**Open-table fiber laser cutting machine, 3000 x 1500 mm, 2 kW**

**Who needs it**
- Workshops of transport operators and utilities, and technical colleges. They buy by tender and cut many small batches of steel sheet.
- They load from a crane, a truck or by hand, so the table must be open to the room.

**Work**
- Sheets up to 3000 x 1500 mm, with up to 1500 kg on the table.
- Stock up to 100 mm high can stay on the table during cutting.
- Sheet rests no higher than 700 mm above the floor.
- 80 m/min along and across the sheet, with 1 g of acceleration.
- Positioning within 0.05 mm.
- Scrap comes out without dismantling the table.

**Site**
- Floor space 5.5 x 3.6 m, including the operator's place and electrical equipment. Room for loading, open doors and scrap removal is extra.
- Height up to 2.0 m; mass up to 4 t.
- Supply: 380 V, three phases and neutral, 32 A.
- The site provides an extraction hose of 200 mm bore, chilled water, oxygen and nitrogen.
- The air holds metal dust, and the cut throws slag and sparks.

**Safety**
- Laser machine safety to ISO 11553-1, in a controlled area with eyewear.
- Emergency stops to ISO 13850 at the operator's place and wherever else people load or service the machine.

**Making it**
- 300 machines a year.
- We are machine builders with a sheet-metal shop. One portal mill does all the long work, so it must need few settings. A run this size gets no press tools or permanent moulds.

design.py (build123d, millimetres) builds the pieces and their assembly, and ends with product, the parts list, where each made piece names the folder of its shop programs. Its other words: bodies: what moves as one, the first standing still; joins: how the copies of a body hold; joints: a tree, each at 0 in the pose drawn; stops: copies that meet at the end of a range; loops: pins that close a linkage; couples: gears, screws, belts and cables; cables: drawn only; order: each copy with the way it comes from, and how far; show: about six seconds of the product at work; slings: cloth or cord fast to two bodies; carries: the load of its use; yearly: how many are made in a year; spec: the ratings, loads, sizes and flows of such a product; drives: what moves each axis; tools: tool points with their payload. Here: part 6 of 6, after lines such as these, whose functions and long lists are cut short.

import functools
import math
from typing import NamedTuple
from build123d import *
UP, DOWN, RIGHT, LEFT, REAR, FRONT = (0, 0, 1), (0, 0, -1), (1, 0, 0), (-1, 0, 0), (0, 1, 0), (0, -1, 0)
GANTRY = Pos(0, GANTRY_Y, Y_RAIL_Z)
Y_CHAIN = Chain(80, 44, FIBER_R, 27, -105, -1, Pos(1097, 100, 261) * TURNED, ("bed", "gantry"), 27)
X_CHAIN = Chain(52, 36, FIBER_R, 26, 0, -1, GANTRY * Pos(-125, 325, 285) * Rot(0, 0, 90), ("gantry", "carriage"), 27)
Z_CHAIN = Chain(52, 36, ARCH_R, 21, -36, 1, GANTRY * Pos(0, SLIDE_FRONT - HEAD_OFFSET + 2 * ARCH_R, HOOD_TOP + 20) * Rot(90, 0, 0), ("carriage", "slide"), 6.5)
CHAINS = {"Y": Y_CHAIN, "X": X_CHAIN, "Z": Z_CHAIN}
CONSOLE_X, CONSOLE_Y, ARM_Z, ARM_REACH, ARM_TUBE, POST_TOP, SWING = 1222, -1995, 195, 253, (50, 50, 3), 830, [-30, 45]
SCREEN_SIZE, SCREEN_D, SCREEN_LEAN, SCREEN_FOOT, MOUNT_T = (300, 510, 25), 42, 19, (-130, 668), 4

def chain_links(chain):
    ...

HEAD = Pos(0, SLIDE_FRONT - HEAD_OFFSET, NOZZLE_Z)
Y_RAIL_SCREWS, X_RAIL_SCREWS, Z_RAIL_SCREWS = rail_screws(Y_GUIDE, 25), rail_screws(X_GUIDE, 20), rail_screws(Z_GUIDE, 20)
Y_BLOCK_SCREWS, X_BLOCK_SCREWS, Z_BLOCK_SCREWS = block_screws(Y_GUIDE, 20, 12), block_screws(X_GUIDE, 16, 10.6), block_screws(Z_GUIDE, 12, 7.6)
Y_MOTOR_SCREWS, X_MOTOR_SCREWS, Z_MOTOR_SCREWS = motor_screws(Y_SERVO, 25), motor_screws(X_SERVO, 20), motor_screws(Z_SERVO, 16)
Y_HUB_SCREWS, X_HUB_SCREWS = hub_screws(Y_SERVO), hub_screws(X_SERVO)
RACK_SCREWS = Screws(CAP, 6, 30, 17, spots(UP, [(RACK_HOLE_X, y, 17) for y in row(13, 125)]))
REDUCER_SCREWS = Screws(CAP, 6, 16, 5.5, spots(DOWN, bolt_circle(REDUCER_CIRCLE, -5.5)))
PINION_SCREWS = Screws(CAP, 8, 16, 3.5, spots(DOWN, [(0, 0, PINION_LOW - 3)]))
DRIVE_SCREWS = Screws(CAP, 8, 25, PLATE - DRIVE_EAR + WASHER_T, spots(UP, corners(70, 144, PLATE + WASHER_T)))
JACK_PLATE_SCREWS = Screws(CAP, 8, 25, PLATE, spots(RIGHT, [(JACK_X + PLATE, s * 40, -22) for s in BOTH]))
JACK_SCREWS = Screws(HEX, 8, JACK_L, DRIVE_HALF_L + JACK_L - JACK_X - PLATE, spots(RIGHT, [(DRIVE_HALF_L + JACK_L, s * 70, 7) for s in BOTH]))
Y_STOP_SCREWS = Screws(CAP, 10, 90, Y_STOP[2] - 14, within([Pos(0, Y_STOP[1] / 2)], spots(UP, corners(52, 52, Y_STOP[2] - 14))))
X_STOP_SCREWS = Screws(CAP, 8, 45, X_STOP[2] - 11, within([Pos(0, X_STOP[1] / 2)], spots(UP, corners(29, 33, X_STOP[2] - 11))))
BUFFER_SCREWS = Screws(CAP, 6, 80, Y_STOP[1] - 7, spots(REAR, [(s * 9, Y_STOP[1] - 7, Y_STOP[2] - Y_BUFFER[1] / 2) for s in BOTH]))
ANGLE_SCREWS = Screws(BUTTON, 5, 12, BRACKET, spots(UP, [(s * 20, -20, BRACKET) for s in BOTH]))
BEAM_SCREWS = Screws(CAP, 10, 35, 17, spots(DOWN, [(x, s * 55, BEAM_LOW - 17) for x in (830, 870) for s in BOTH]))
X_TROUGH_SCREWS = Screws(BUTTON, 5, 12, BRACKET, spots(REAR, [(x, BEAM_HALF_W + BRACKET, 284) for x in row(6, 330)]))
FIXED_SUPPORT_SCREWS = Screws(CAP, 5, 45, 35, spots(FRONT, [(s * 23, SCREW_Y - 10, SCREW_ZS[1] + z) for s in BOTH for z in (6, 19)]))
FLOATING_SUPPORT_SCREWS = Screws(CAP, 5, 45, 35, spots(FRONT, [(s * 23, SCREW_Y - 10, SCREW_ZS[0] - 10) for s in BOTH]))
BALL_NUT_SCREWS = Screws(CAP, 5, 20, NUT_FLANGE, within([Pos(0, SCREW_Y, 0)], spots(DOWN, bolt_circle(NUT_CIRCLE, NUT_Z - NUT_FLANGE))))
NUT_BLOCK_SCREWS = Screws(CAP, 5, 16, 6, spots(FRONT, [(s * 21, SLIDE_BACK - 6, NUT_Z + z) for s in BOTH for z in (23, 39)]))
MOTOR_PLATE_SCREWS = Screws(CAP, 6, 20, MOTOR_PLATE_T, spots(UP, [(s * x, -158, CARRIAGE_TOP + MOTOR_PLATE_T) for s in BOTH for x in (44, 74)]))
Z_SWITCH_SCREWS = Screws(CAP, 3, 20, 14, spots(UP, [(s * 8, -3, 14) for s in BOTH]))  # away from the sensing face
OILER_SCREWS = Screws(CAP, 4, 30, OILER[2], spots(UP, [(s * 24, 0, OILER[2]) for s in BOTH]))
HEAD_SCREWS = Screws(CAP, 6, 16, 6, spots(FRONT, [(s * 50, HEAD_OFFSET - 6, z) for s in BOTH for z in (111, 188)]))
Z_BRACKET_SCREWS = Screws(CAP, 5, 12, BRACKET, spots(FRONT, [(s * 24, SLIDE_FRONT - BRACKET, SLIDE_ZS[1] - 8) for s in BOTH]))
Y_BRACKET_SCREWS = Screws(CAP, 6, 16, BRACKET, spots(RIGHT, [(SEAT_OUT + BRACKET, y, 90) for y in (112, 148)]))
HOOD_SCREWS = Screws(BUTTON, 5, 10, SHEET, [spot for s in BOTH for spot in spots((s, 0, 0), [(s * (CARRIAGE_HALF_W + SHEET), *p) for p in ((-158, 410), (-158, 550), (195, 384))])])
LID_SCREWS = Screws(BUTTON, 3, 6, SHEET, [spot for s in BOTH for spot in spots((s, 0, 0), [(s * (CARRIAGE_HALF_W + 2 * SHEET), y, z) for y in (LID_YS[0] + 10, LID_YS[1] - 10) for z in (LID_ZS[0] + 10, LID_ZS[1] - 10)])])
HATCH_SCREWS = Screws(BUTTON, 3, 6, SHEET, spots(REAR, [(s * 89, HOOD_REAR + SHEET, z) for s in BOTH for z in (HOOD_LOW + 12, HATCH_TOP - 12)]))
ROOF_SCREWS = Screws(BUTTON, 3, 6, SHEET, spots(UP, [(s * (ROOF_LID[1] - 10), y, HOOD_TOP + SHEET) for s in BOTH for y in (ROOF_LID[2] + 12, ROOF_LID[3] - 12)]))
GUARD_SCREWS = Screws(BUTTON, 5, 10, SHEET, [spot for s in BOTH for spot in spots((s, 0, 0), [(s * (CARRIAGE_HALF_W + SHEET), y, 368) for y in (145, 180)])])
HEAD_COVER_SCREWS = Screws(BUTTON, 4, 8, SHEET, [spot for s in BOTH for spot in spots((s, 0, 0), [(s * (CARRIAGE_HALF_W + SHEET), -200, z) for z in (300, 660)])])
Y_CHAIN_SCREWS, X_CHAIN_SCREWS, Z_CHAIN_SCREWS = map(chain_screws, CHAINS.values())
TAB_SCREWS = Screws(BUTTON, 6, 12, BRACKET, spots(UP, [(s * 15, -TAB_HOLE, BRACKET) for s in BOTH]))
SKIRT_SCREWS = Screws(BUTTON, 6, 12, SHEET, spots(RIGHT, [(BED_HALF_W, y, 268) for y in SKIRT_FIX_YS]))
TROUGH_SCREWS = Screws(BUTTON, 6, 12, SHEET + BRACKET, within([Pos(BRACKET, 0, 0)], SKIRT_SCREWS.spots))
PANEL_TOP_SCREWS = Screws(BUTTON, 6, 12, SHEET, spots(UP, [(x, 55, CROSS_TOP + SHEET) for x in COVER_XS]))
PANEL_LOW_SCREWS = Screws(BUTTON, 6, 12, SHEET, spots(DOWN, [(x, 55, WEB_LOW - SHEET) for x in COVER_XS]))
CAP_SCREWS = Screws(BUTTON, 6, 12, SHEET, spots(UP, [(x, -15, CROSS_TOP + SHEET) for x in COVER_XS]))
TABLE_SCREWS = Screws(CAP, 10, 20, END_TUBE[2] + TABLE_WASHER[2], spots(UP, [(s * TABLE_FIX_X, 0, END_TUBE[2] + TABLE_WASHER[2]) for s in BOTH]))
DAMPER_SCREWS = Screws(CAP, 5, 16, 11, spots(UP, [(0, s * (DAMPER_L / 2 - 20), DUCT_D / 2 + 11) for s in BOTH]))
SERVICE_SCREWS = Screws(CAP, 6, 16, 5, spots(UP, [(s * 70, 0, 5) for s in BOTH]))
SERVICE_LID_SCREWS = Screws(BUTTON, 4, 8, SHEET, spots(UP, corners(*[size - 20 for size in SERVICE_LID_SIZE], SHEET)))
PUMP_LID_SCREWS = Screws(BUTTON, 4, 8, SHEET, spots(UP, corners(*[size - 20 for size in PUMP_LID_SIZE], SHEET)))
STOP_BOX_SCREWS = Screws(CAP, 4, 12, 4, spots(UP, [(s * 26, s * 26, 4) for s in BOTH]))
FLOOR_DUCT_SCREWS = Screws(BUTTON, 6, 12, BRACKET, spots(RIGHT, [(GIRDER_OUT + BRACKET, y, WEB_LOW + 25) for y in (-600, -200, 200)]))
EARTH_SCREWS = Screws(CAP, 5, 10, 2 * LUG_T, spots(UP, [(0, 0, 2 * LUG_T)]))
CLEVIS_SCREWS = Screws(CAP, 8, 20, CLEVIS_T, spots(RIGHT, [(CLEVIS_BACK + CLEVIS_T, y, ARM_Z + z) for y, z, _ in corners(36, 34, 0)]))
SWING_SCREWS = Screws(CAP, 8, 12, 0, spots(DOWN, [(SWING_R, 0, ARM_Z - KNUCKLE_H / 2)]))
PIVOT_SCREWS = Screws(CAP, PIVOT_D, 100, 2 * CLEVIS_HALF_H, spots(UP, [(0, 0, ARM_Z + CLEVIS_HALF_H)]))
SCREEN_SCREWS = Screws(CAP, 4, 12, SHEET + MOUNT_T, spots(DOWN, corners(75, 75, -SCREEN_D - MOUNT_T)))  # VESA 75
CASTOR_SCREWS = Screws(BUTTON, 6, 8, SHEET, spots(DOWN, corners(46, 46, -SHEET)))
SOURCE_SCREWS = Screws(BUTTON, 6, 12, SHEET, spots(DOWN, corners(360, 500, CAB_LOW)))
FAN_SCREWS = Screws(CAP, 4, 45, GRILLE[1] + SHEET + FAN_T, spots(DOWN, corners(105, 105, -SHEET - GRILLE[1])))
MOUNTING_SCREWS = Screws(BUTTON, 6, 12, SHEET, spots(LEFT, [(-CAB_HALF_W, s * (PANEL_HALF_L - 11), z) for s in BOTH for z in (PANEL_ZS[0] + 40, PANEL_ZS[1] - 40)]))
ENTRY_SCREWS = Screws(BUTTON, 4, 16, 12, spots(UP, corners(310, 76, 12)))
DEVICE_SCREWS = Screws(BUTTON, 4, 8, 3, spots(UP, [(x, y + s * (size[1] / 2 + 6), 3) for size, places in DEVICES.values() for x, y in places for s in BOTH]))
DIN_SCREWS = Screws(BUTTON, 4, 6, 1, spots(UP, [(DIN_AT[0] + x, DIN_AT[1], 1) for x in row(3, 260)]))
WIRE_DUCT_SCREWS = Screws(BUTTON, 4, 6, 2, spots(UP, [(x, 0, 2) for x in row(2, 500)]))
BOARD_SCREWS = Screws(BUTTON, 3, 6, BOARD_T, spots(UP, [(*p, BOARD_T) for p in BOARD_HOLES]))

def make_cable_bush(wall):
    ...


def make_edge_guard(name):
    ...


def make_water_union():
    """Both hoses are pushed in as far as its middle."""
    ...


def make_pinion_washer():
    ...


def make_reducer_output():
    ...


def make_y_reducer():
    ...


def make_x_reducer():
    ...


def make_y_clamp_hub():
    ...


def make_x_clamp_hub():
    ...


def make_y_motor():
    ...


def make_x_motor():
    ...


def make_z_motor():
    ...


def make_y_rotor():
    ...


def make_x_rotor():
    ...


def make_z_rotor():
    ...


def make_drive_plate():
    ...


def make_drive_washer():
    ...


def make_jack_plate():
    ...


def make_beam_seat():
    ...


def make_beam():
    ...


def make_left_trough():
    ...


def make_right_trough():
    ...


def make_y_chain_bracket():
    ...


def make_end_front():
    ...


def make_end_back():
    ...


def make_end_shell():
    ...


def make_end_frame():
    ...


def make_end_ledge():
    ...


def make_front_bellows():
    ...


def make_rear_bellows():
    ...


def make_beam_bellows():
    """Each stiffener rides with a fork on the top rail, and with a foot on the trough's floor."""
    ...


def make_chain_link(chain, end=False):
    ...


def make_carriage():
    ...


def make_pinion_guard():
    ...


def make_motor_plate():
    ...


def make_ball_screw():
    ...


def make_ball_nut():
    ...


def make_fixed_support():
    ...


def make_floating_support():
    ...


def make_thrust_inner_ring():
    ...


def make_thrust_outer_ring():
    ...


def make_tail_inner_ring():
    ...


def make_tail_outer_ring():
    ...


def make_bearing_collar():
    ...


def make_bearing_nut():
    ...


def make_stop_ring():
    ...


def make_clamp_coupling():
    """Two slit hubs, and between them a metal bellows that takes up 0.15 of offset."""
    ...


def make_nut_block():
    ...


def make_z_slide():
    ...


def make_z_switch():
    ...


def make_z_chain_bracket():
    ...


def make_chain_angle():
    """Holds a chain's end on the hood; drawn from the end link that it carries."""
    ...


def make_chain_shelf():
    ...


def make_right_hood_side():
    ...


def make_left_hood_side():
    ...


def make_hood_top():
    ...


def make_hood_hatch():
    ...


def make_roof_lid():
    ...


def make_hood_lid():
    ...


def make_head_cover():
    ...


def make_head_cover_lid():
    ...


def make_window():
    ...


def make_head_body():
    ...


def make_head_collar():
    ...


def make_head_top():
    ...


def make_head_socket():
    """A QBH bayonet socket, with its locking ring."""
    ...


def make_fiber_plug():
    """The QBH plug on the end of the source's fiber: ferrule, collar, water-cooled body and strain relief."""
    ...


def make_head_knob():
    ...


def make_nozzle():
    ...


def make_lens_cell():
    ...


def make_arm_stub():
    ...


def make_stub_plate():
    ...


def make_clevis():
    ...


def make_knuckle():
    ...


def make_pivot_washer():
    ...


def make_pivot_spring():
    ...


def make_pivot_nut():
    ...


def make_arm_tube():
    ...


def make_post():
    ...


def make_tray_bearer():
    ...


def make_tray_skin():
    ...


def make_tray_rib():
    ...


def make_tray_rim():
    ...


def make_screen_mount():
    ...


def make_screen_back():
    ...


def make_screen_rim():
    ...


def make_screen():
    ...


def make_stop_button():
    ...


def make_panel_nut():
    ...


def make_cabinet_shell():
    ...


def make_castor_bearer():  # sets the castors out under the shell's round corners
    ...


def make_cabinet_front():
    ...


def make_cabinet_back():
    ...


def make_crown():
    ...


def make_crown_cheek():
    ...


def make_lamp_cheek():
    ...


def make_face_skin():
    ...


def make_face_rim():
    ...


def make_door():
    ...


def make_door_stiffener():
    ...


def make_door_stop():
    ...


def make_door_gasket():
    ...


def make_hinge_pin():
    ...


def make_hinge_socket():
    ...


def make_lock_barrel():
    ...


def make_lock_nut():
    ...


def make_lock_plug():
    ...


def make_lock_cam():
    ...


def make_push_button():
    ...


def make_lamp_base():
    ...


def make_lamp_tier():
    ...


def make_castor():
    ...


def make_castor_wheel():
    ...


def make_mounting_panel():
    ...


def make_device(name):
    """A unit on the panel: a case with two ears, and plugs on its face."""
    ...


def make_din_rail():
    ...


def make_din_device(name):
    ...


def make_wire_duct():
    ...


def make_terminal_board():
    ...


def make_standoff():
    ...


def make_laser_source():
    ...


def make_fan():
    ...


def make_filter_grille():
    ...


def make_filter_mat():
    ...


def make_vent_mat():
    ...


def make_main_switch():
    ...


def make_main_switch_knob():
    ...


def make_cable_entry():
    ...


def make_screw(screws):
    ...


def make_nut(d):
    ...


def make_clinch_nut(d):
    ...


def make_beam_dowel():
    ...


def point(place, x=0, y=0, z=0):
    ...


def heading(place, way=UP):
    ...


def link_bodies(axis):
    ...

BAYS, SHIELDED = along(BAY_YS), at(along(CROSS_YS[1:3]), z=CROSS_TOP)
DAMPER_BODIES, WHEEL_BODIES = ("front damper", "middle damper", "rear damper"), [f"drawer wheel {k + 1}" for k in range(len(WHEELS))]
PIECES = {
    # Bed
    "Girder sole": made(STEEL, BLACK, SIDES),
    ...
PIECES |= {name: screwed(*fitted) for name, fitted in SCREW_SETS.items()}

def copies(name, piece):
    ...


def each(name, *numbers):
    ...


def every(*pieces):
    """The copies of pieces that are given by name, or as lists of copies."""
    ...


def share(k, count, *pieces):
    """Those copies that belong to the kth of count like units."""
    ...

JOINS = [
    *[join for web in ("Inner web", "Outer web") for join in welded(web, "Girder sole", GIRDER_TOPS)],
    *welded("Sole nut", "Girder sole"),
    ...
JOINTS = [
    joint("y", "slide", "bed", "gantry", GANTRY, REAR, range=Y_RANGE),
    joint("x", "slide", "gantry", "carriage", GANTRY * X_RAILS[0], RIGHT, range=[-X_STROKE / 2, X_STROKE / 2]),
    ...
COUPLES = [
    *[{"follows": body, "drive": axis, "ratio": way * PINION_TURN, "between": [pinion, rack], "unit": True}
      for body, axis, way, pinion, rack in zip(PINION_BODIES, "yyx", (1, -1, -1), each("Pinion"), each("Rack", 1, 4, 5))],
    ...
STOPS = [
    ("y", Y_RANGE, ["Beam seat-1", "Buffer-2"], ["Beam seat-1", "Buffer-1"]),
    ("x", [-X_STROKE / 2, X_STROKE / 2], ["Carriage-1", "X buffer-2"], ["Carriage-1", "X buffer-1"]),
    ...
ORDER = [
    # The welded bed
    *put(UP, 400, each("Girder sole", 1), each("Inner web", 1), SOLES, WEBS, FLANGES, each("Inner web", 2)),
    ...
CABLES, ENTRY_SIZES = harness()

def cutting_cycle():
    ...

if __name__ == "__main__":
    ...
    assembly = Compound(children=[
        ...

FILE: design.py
        *copies("Pinion washer", make_pinion_washer()),  # Pinion washer
        *copies("Y reducer", make_y_reducer()),  # Y reducer
        *copies("X reducer", make_x_reducer()),  # X reducer
        *copies("Reducer output", make_reducer_output()),  # Reducer output
        *copies("Y clamp hub", make_y_clamp_hub()),  # Y clamp hub
        *copies("X clamp hub", make_x_clamp_hub()),  # X clamp hub
        *copies("Y motor", make_y_motor()),  # Y motor
        *copies("Y rotor", make_y_rotor()),  # Y rotor
        *copies("X motor", make_x_motor()),  # X motor
        *copies("X rotor", make_x_rotor()),  # X rotor
        *copies("Drive plate", make_drive_plate()),  # Drive plate
        *copies("Drive washer", make_drive_washer()),  # Drive washer
        *copies("Jack plate", make_jack_plate()),  # Jack plate
        *copies("Jack nut", make_nut(JACK_SCREWS.d)),  # Jack nut
        *copies("Beam seat", make_beam_seat()),  # Beam seat
        *copies("Beam", make_beam()),  # Beam
        *copies("Beam dowel", make_beam_dowel()),  # Beam dowel
        *copies("Left trough", make_left_trough()),  # Left trough
        *copies("Right trough", make_right_trough()),  # Right trough
        *copies("Y chain bracket", make_y_chain_bracket()),  # Y chain bracket
        *copies("End front", make_end_front()),  # End front
        *copies("End back", make_end_back()),  # End back
        *copies("End shell", make_end_shell()),  # End shell
        *copies("End frame", make_end_frame()),  # End frame
        *copies("End ledge", make_end_ledge()),  # End ledge
        *copies("Front bellows", make_front_bellows()),  # Front bellows
        *copies("Rear bellows", make_rear_bellows()),  # Rear bellows
        *copies("Beam bellows", make_beam_bellows()),  # Beam bellows
        *copies("Trough guard", make_edge_guard("Trough guard")),  # Trough guard
        *copies("End guard", make_edge_guard("End guard")),  # End guard
        *copies("Y chain end", make_chain_link(Y_CHAIN, end=True)),  # Y chain end
        *copies("X chain end", make_chain_link(X_CHAIN, end=True)),  # X chain end
        *copies("Z chain end", make_chain_link(Z_CHAIN, end=True)),  # Z chain end
        *copies("Y chain link", make_chain_link(Y_CHAIN)),  # Y chain link
        *copies("X chain link", make_chain_link(X_CHAIN)),  # X chain link
        *copies("Z chain link", make_chain_link(Z_CHAIN)),  # Z chain link
        *copies("Carriage", make_carriage()),  # Carriage
        *copies("Pinion guard", make_pinion_guard()),  # Pinion guard
        *copies("Motor plate", make_motor_plate()),  # Motor plate
        *copies("Z dowel", make_beam_dowel()),  # Z dowel
        *copies("Z motor", make_z_motor()),  # Z motor
        *copies("Z rotor", make_z_rotor()),  # Z rotor
        *copies("Clamp coupling", make_clamp_coupling()),  # Clamp coupling
        *copies("Ball screw", make_ball_screw()),  # Ball screw
        *copies("Ball nut", make_ball_nut()),  # Ball nut
        *copies("Bearing nut", make_bearing_nut()),  # Bearing nut
        *copies("Fixed support", make_fixed_support()),  # Fixed support
        *copies("Thrust outer ring", make_thrust_outer_ring()),  # Thrust outer ring
        *copies("Thrust inner ring", make_thrust_inner_ring()),  # Thrust inner ring
        *copies("Bearing collar", make_bearing_collar()),  # Bearing collar
        *copies("Floating support", make_floating_support()),  # Floating support
        *copies("Tail outer ring", make_tail_outer_ring()),  # Tail outer ring
        *copies("Tail inner ring", make_tail_inner_ring()),  # Tail inner ring
        *copies("Stop ring", make_stop_ring()),  # Stop ring
        *copies("Nut block", make_nut_block()),  # Nut block
        *copies("Z slide", make_z_slide()),  # Z slide
        *copies("Z switch", make_z_switch()),  # Z switch
        *copies("Z chain bracket", make_z_chain_bracket()),  # Z chain bracket
        *copies("Chain angle", make_chain_angle()),  # Chain angle
        *copies("Chain shelf", make_chain_shelf()),  # Chain shelf
        *copies("Right hood side", make_right_hood_side()),  # Right hood side
        *copies("Left hood side", make_left_hood_side()),  # Left hood side
        *copies("Hood top", make_hood_top()),  # Hood top
        *copies("Hood lid", make_hood_lid()),  # Hood lid
        *copies("Hood hatch", make_hood_hatch()),  # Hood hatch
        *copies("Roof lid", make_roof_lid()),  # Roof lid
        *copies("Hood guard", make_edge_guard("Hood guard")),  # Hood guard
        *copies("Water union", make_water_union()),  # Water union
        *copies("Hood nut", make_clinch_nut(3)),  # Hood nut
        *copies("Head cover nut", make_clinch_nut(4)),  # Head cover nut
        *copies("Head cover", make_head_cover()),  # Head cover
        *copies("Head cover lid", make_head_cover_lid()),  # Head cover lid
        *copies("Window", make_window()),  # Window
        *copies("Head body", make_head_body()),  # Head body
        *copies("Head collar", make_head_collar()),  # Head collar
        *copies("Head top", make_head_top()),  # Head top
        *copies("Head socket", make_head_socket()),  # Head socket
        *copies("Fiber plug", make_fiber_plug()),  # Fiber plug
        *copies("Head knob", make_head_knob()),  # Head knob
        *copies("Nozzle", make_nozzle()),  # Nozzle
        *copies("Lens cell", make_lens_cell()),  # Lens cell
        *copies("Arm stub", make_arm_stub()),  # Arm stub
        *copies("Stub plate", make_stub_plate()),  # Stub plate
        *copies("Clevis", make_clevis()),  # Clevis
        *copies("Knuckle", make_knuckle()),  # Knuckle
        *copies("Pivot washer", make_pivot_washer()),  # Pivot washer
        *copies("Pivot spring", make_pivot_spring()),  # Pivot spring
        *copies("Pivot nut", make_pivot_nut()),  # Pivot nut
        *copies("Arm tube", make_arm_tube()),  # Arm tube
        *copies("Post", make_post()),  # Post
        *copies("Tray bearer", make_tray_bearer()),  # Tray bearer
        *copies("Tray skin", make_tray_skin()),  # Tray skin
        *copies("Tray rib", make_tray_rib()),  # Tray rib
        *copies("Tray rim", make_tray_rim()),  # Tray rim
        *copies("Screen mount", make_screen_mount()),  # Screen mount
        *copies("Arm bush", make_cable_bush(ARM_TUBE[2])),  # Arm bush
        *copies("Post bush", make_cable_bush(MOUNT_T)),  # Post bush
        *copies("Screen back", make_screen_back()),  # Screen back
        *copies("Screen guard", make_edge_guard("Screen guard")),  # Screen guard
        *copies("Screen rim", make_screen_rim()),  # Screen rim
        *copies("Screen", make_screen()),  # Screen
        *copies("Stop button", make_stop_button()),  # Stop button
        *copies("Panel nut", make_panel_nut()),  # Panel nut
        *copies("Cabinet shell", make_cabinet_shell()),  # Cabinet shell
        *copies("Castor bearer", make_castor_bearer()),  # Castor bearer
        *copies("Cabinet front", make_cabinet_front()),  # Cabinet front
        *copies("Cabinet back", make_cabinet_back()),  # Cabinet back
        *copies("Crown", make_crown()),  # Crown
        *copies("Crown cheek", make_crown_cheek()),  # Crown cheek
        *copies("Lamp cheek", make_lamp_cheek()),  # Lamp cheek
        *copies("Face skin", make_face_skin()),  # Face skin
        *copies("Face rim", make_face_rim()),  # Face rim
        *copies("Door", make_door()),  # Door
        *copies("Door stiffener", make_door_stiffener()),  # Door stiffener
        *copies("Door stop", make_door_stop()),  # Door stop
        *copies("Door gasket", make_door_gasket()),  # Door gasket
        *copies("Hinge pin", make_hinge_pin()),  # Hinge pin
        *copies("Hinge socket", make_hinge_socket()),  # Hinge socket
        *copies("Lock barrel", make_lock_barrel()),  # Lock barrel
        *copies("Lock plug", make_lock_plug()),  # Lock plug
        *copies("Lock cam", make_lock_cam()),  # Lock cam
        *copies("Lock nut", make_lock_nut()),  # Lock nut
        *copies("Push button", make_push_button()),  # Push button
        *copies("Lamp base", make_lamp_base()),  # Lamp base
        *copies("Green tier", make_lamp_tier()),  # Green tier
        *copies("Amber tier", make_lamp_tier()),  # Amber tier
        *copies("Red tier", make_lamp_tier()),  # Red tier
        *copies("Castor", make_castor()),  # Castor
        *copies("Castor wheel", make_castor_wheel()),  # Castor wheel
        *copies("Mounting panel", make_mounting_panel()),  # Mounting panel
        *copies("Mounting nut", make_clinch_nut(6)),  # Mounting nut
        *copies("Y drive", make_device("Y drive")),  # Y drive
        *copies("X drive", make_device("X drive")),  # X drive
        *copies("Z drive", make_device("Z drive")),  # Z drive
        *copies("Computer", make_device("Computer")),  # Computer
        *copies("Power supply", make_device("Power supply")),  # Power supply
        *copies("Mains filter", make_device("Mains filter")),  # Mains filter
        *copies("Height controller", make_device("Height controller")),  # Height controller
        *copies("DIN rail", make_din_rail()),  # DIN rail
        *copies("Main breaker", make_din_device("Main breaker")),  # Main breaker
        *copies("Source breaker", make_din_device("Source breaker")),  # Source breaker
        *copies("Drive breaker", make_din_device("Drive breaker")),  # Drive breaker
        *copies("Control breaker", make_din_device("Control breaker")),  # Control breaker
        *copies("Contactor", make_din_device("Contactor")),  # Contactor
        *copies("Safety relay", make_din_device("Safety relay")),  # Safety relay
        *copies("Fuse row", make_din_device("Fuse row")),  # Fuse row
        *copies("Terminal row", make_din_device("Terminal row")),  # Terminal row
        *copies("Wire duct", make_wire_duct()),  # Wire duct
        *copies("Unit nut", make_clinch_nut(4)),  # Unit nut
        *copies("Terminal board", make_terminal_board()),  # Terminal board
        *copies("Standoff", make_standoff()),  # Standoff
        *copies("Laser source", make_laser_source()),  # Laser source
        *copies("Fan", make_fan()),  # Fan
        *copies("Filter grille", make_filter_grille()),  # Filter grille
        *copies("Filter mat", make_filter_mat()),  # Filter mat
        *copies("Vent mat", make_vent_mat()),  # Vent mat
        *copies("Fan nut", make_nut(FAN_SCREWS.d)),  # Fan nut
        *copies("Main switch", make_main_switch()),  # Main switch
        *copies("Main switch knob", make_main_switch_knob()),  # Main switch knob
        *copies("Cable entry", make_cable_entry()),  # Cable entry
        *copies("Entry nut", make_clinch_nut(4)),  # Entry nut
        *copies("Y rail screw", make_screw(Y_RAIL_SCREWS)),  # Y rail screw
        *copies("X rail screw", make_screw(X_RAIL_SCREWS)),  # X rail screw
        *copies("Z rail screw", make_screw(Z_RAIL_SCREWS)),  # Z rail screw
        *copies("Y block screw", make_screw(Y_BLOCK_SCREWS)),  # Y block screw
        *copies("X block screw", make_screw(X_BLOCK_SCREWS)),  # X block screw
        *copies("Z block screw", make_screw(Z_BLOCK_SCREWS)),  # Z block screw
        *copies("Y motor screw", make_screw(Y_MOTOR_SCREWS)),  # Y motor screw
        *copies("X motor screw", make_screw(X_MOTOR_SCREWS)),  # X motor screw
        *copies("Z motor screw", make_screw(Z_MOTOR_SCREWS)),  # Z motor screw
        *copies("Y hub screw", make_screw(Y_HUB_SCREWS)),  # Y hub screw
        *copies("X hub screw", make_screw(X_HUB_SCREWS)),  # X hub screw
        *copies("Rack screw", make_screw(RACK_SCREWS)),  # Rack screw
        *copies("Reducer screw", make_screw(REDUCER_SCREWS)),  # Reducer screw
        *copies("Pinion screw", make_screw(PINION_SCREWS)),  # Pinion screw
        *copies("Drive screw", make_screw(DRIVE_SCREWS)),  # Drive screw
        *copies("Jack plate screw", make_screw(JACK_PLATE_SCREWS)),  # Jack plate screw
        *copies("Jack screw", make_screw(JACK_SCREWS)),  # Jack screw
        *copies("Y stop screw", make_screw(Y_STOP_SCREWS)),  # Y stop screw
        *copies("X stop screw", make_screw(X_STOP_SCREWS)),  # X stop screw
        *copies("Buffer screw", make_screw(BUFFER_SCREWS)),  # Buffer screw
        *copies("Beam screw", make_screw(BEAM_SCREWS)),  # Beam screw
        *copies("X trough screw", make_screw(X_TROUGH_SCREWS)),  # X trough screw
        *copies("Fixed support screw", make_screw(FIXED_SUPPORT_SCREWS)),  # Fixed support screw
        *copies("Floating support screw", make_screw(FLOATING_SUPPORT_SCREWS)),  # Floating support screw
        *copies("Ball nut screw", make_screw(BALL_NUT_SCREWS)),  # Ball nut screw
        *copies("Nut block screw", make_screw(NUT_BLOCK_SCREWS)),  # Nut block screw
        *copies("Motor plate screw", make_screw(MOTOR_PLATE_SCREWS)),  # Motor plate screw
        *copies("Z switch screw", make_screw(Z_SWITCH_SCREWS)),  # Z switch screw
        *copies("Head screw", make_screw(HEAD_SCREWS)),  # Head screw
        *copies("Z bracket screw", make_screw(Z_BRACKET_SCREWS)),  # Z bracket screw
        *copies("Y bracket screw", make_screw(Y_BRACKET_SCREWS)),  # Y bracket screw
        *copies("Hood screw", make_screw(HOOD_SCREWS)),  # Hood screw
        *copies("Lid screw", make_screw(LID_SCREWS)),  # Lid screw
        *copies("Head cover screw", make_screw(HEAD_COVER_SCREWS)),  # Head cover screw
        *copies("Hatch screw", make_screw(HATCH_SCREWS)),  # Hatch screw
        *copies("Roof screw", make_screw(ROOF_SCREWS)),  # Roof screw
        *copies("Guard screw", make_screw(GUARD_SCREWS)),  # Guard screw
        *copies("Angle screw", make_screw(ANGLE_SCREWS)),  # Angle screw
        *copies("Y chain screw", make_screw(Y_CHAIN_SCREWS)),  # Y chain screw
        *copies("X chain screw", make_screw(X_CHAIN_SCREWS)),  # X chain screw
        *copies("Z chain screw", make_screw(Z_CHAIN_SCREWS)),  # Z chain screw
        *copies("Tab screw", make_screw(TAB_SCREWS)),  # Tab screw
        *copies("Skirt screw", make_screw(SKIRT_SCREWS)),  # Skirt screw
        *copies("Trough screw", make_screw(TROUGH_SCREWS)),  # Trough screw
        *copies("Floor duct screw", make_screw(FLOOR_DUCT_SCREWS)),  # Floor duct screw
        *copies("Panel top screw", make_screw(PANEL_TOP_SCREWS)),  # Panel top screw
        *copies("Panel low screw", make_screw(PANEL_LOW_SCREWS)),  # Panel low screw
        *copies("Cap screw", make_screw(CAP_SCREWS)),  # Cap screw
        *copies("Table screw", make_screw(TABLE_SCREWS)),  # Table screw
        *copies("Damper screw", make_screw(DAMPER_SCREWS)),  # Damper screw
        *copies("Service screw", make_screw(SERVICE_SCREWS)),  # Service screw
        *copies("Distributor screw", make_screw(OILER_SCREWS)),  # Distributor screw
        *copies("Service lid screw", make_screw(SERVICE_LID_SCREWS)),  # Service lid screw
        *copies("Pump lid screw", make_screw(PUMP_LID_SCREWS)),  # Pump lid screw
        *copies("Stop box screw", make_screw(STOP_BOX_SCREWS)),  # Stop box screw
        *copies("Earth screw", make_screw(EARTH_SCREWS)),  # Earth screw
        *copies("Clevis screw", make_screw(CLEVIS_SCREWS)),  # Clevis screw
        *copies("Pivot screw", make_screw(PIVOT_SCREWS)),  # Pivot screw
        *copies("Swing screw", make_screw(SWING_SCREWS)),  # Swing screw
        *copies("Screen screw", make_screw(SCREEN_SCREWS)),  # Screen screw
        *copies("Castor screw", make_screw(CASTOR_SCREWS)),  # Castor screw
        *copies("Source screw", make_screw(SOURCE_SCREWS)),  # Source screw
        *copies("Mounting screw", make_screw(MOUNTING_SCREWS)),  # Mounting screw
        *copies("Fan screw", make_screw(FAN_SCREWS)),  # Fan screw
        *copies("Entry screw", make_screw(ENTRY_SCREWS)),  # Entry screw
        *copies("Device screw", make_screw(DEVICE_SCREWS)),  # Device screw
        *copies("DIN screw", make_screw(DIN_SCREWS)),  # DIN screw
        *copies("Wire duct screw", make_screw(WIRE_DUCT_SCREWS)),  # Wire duct screw
        *copies("Board screw", make_screw(BOARD_SCREWS)),  # Board screw
    ])

product = {
    "name": "Open-table fiber laser cutting machine, 3000 x 1500, 2 kW",
    "yearly": 300,
    "pieces": {name: piece.entry | ({} if "bought" in piece.entry else {"folder": name.lower().replace(" ", "_")}) for name, piece in PIECES.items()},
    "bodies": {body: [copy for name, piece in PIECES.items() for k, own in enumerate(piece.bodies) if own == body for copy in share(k, len(piece.bodies), name)]
               for body in ["bed", *[link["moves"] for link in JOINTS]]},
    "joins": JOINS,
    "joints": JOINTS,
    "stops": [{"joint": name, "at": end, "between": pair} for name, ends, *pairs in STOPS for end, pair in zip(ends, pairs)],
    "couples": COUPLES,
    "loops": [{"between": [link_bodies(axis)[-1], chain.bodies[1]], "at": point(chain_links(chain)[-1]), "axis": heading(chain.place, RIGHT)} for axis, chain in CHAINS.items()],
    "slings": [[copy, "bed", "gantry"] for copy in every("Front bellows", "Rear bellows")] + [[copy, "gantry", "carriage"] for copy in each("Beam bellows")],
    "drives": [
        *[{"joint": "y", "by": share(k, 2, "Y motor", "Y rotor"), "rated": 1100, "peak": 3300, "speed": 1333} for k in range(2)],
        {"joint": "x", "by": ["X motor-1", "X rotor-1"], "rated": 360, "peak": 1090, "speed": 1333},
        {"joint": "z", "by": ["Z motor-1", "Z rotor-1"], "rated": 720, "peak": 2150, "speed": 500, "brake": True},
        {"joint": "focus", "by": ["Head body-1", "Lens cell-1"], "rated": 30, "peak": 30, "speed": 15},
        *[{"joint": body, "by": share(k, len(BAYS), "Damper", "Damper blade"), "rated": 1, "peak": 1, "speed": 90} for k, body in enumerate(DAMPER_BODIES)],
    ],
    "tools": [{"on": "Nozzle-1", "at": point(GANTRY * HEAD), "payload_kg": 0}],  # the head is the tool, and touches nothing
    "carries": [{"on": each("Slat"), "newtons": 14700}],
    # Supply rails
    #   380 V, three phases, N and PE, 30 A: mains 5 x 6 mm2 (17), main switch, main breaker 32 A, cores of 6 mm2 (5) to the three branch breakers
    #   380 V, 10 A: source breaker 16 A, 4 x 2.5 mm2 (12), laser source
    #   220 V, 9 A a phase: drive breaker 16 A, two contactors in series, all with N; cores of 2.5 mm2 (3.6), then 2 x 2.5 mm2 (8) to each drive:
    #     a Y drive on each of two phases, the X and Z drives on the third
    #   24 V, 8 A of 15: control breaker 6 A, filter, power supply, fuse row: computer and screen 5 A, terminal board 4 A, height controller 2 A, safety relay 2 A, brake 1 A
    #   Earth: unswitched to the terminal row; from there to each drive, the filter, the supply and a stud each on bed, panel and door;
    #     a core in the source's lead, in each motor's power cable and in the head cable
    # Loads and inputs
    #   Y motors, 9 A, 27 A peak: a Y drive each; power 4 x 2.5 mm2 (9) and encoder (6) through the Y chain
    #   X motor, 4.8 A, 15 A peak: X drive; power 4 x 1.5 mm2 (8) and encoder (6) through the Y and X chains
    #   Z motor, 2.8 A, 9 A peak, and its brake, 0.3 A: Z drive, whose brake output is fed through the safety relay; power with brake pair (8) and encoder (6) likewise
    #   Beam: motion card, ribbon (9), terminal board, screened lead (6) to the source: enable, gate (PWM) and 0 to 10 V power out, ready and alarm back
    #   Focus motor and height sensor: height controller; head cable (7) through all chains, beside the fiber, two water hoses and the gas hose
    #   Eight limit switches, gas pressure switch, water flow switch, safety relay: inputs of the terminal board (4), closed while all is well;
    #     an open one, or a broken lead, stops the axes and the beam. The right push button starts a program.
    #   Two gas valves, oil pump, three dampers, tower lamp, fans: outputs of the terminal board; the proportional valve has 24 V and a 0 to 10 V set point (4)
    #   Three stop buttons (console, left side, rear; 5 each), in series in both channels of the safety relay. At once it opens the source's interlock
    #     and has the drives brake; 0.3 s later it drops their STO inputs, the Z brake and both contactors. The left push button resets it, through their mirror contacts.
    # Fluids. The chiller, the gas bottles and the blower stand apart
    #   Water: one circuit of the chiller to the source, the other by way of the water block through the fiber's plug and then the head;
    #     its hoses (8) step down (6) at two unions in the hood
    #   Oxygen and nitrogen: gas valves, a check valve for each, one hose to the head, nozzle
    #   Oil: pump, one line (4) through four distributors, a line (2.5) to each guide block, each pinion and the ball nut
    #   Fume: between the slats, under the eaves of the ridge hood, through that bay's damper into the duct, out at the spigot
    "cables": CABLES,
    "order": ORDER,
    "show": cutting_cycle(),
    "spec": {"grams": 3500000, "volts": 380, "watts": 11000, "mates": [["Screen mount-1", "VESA 75"]]},
}
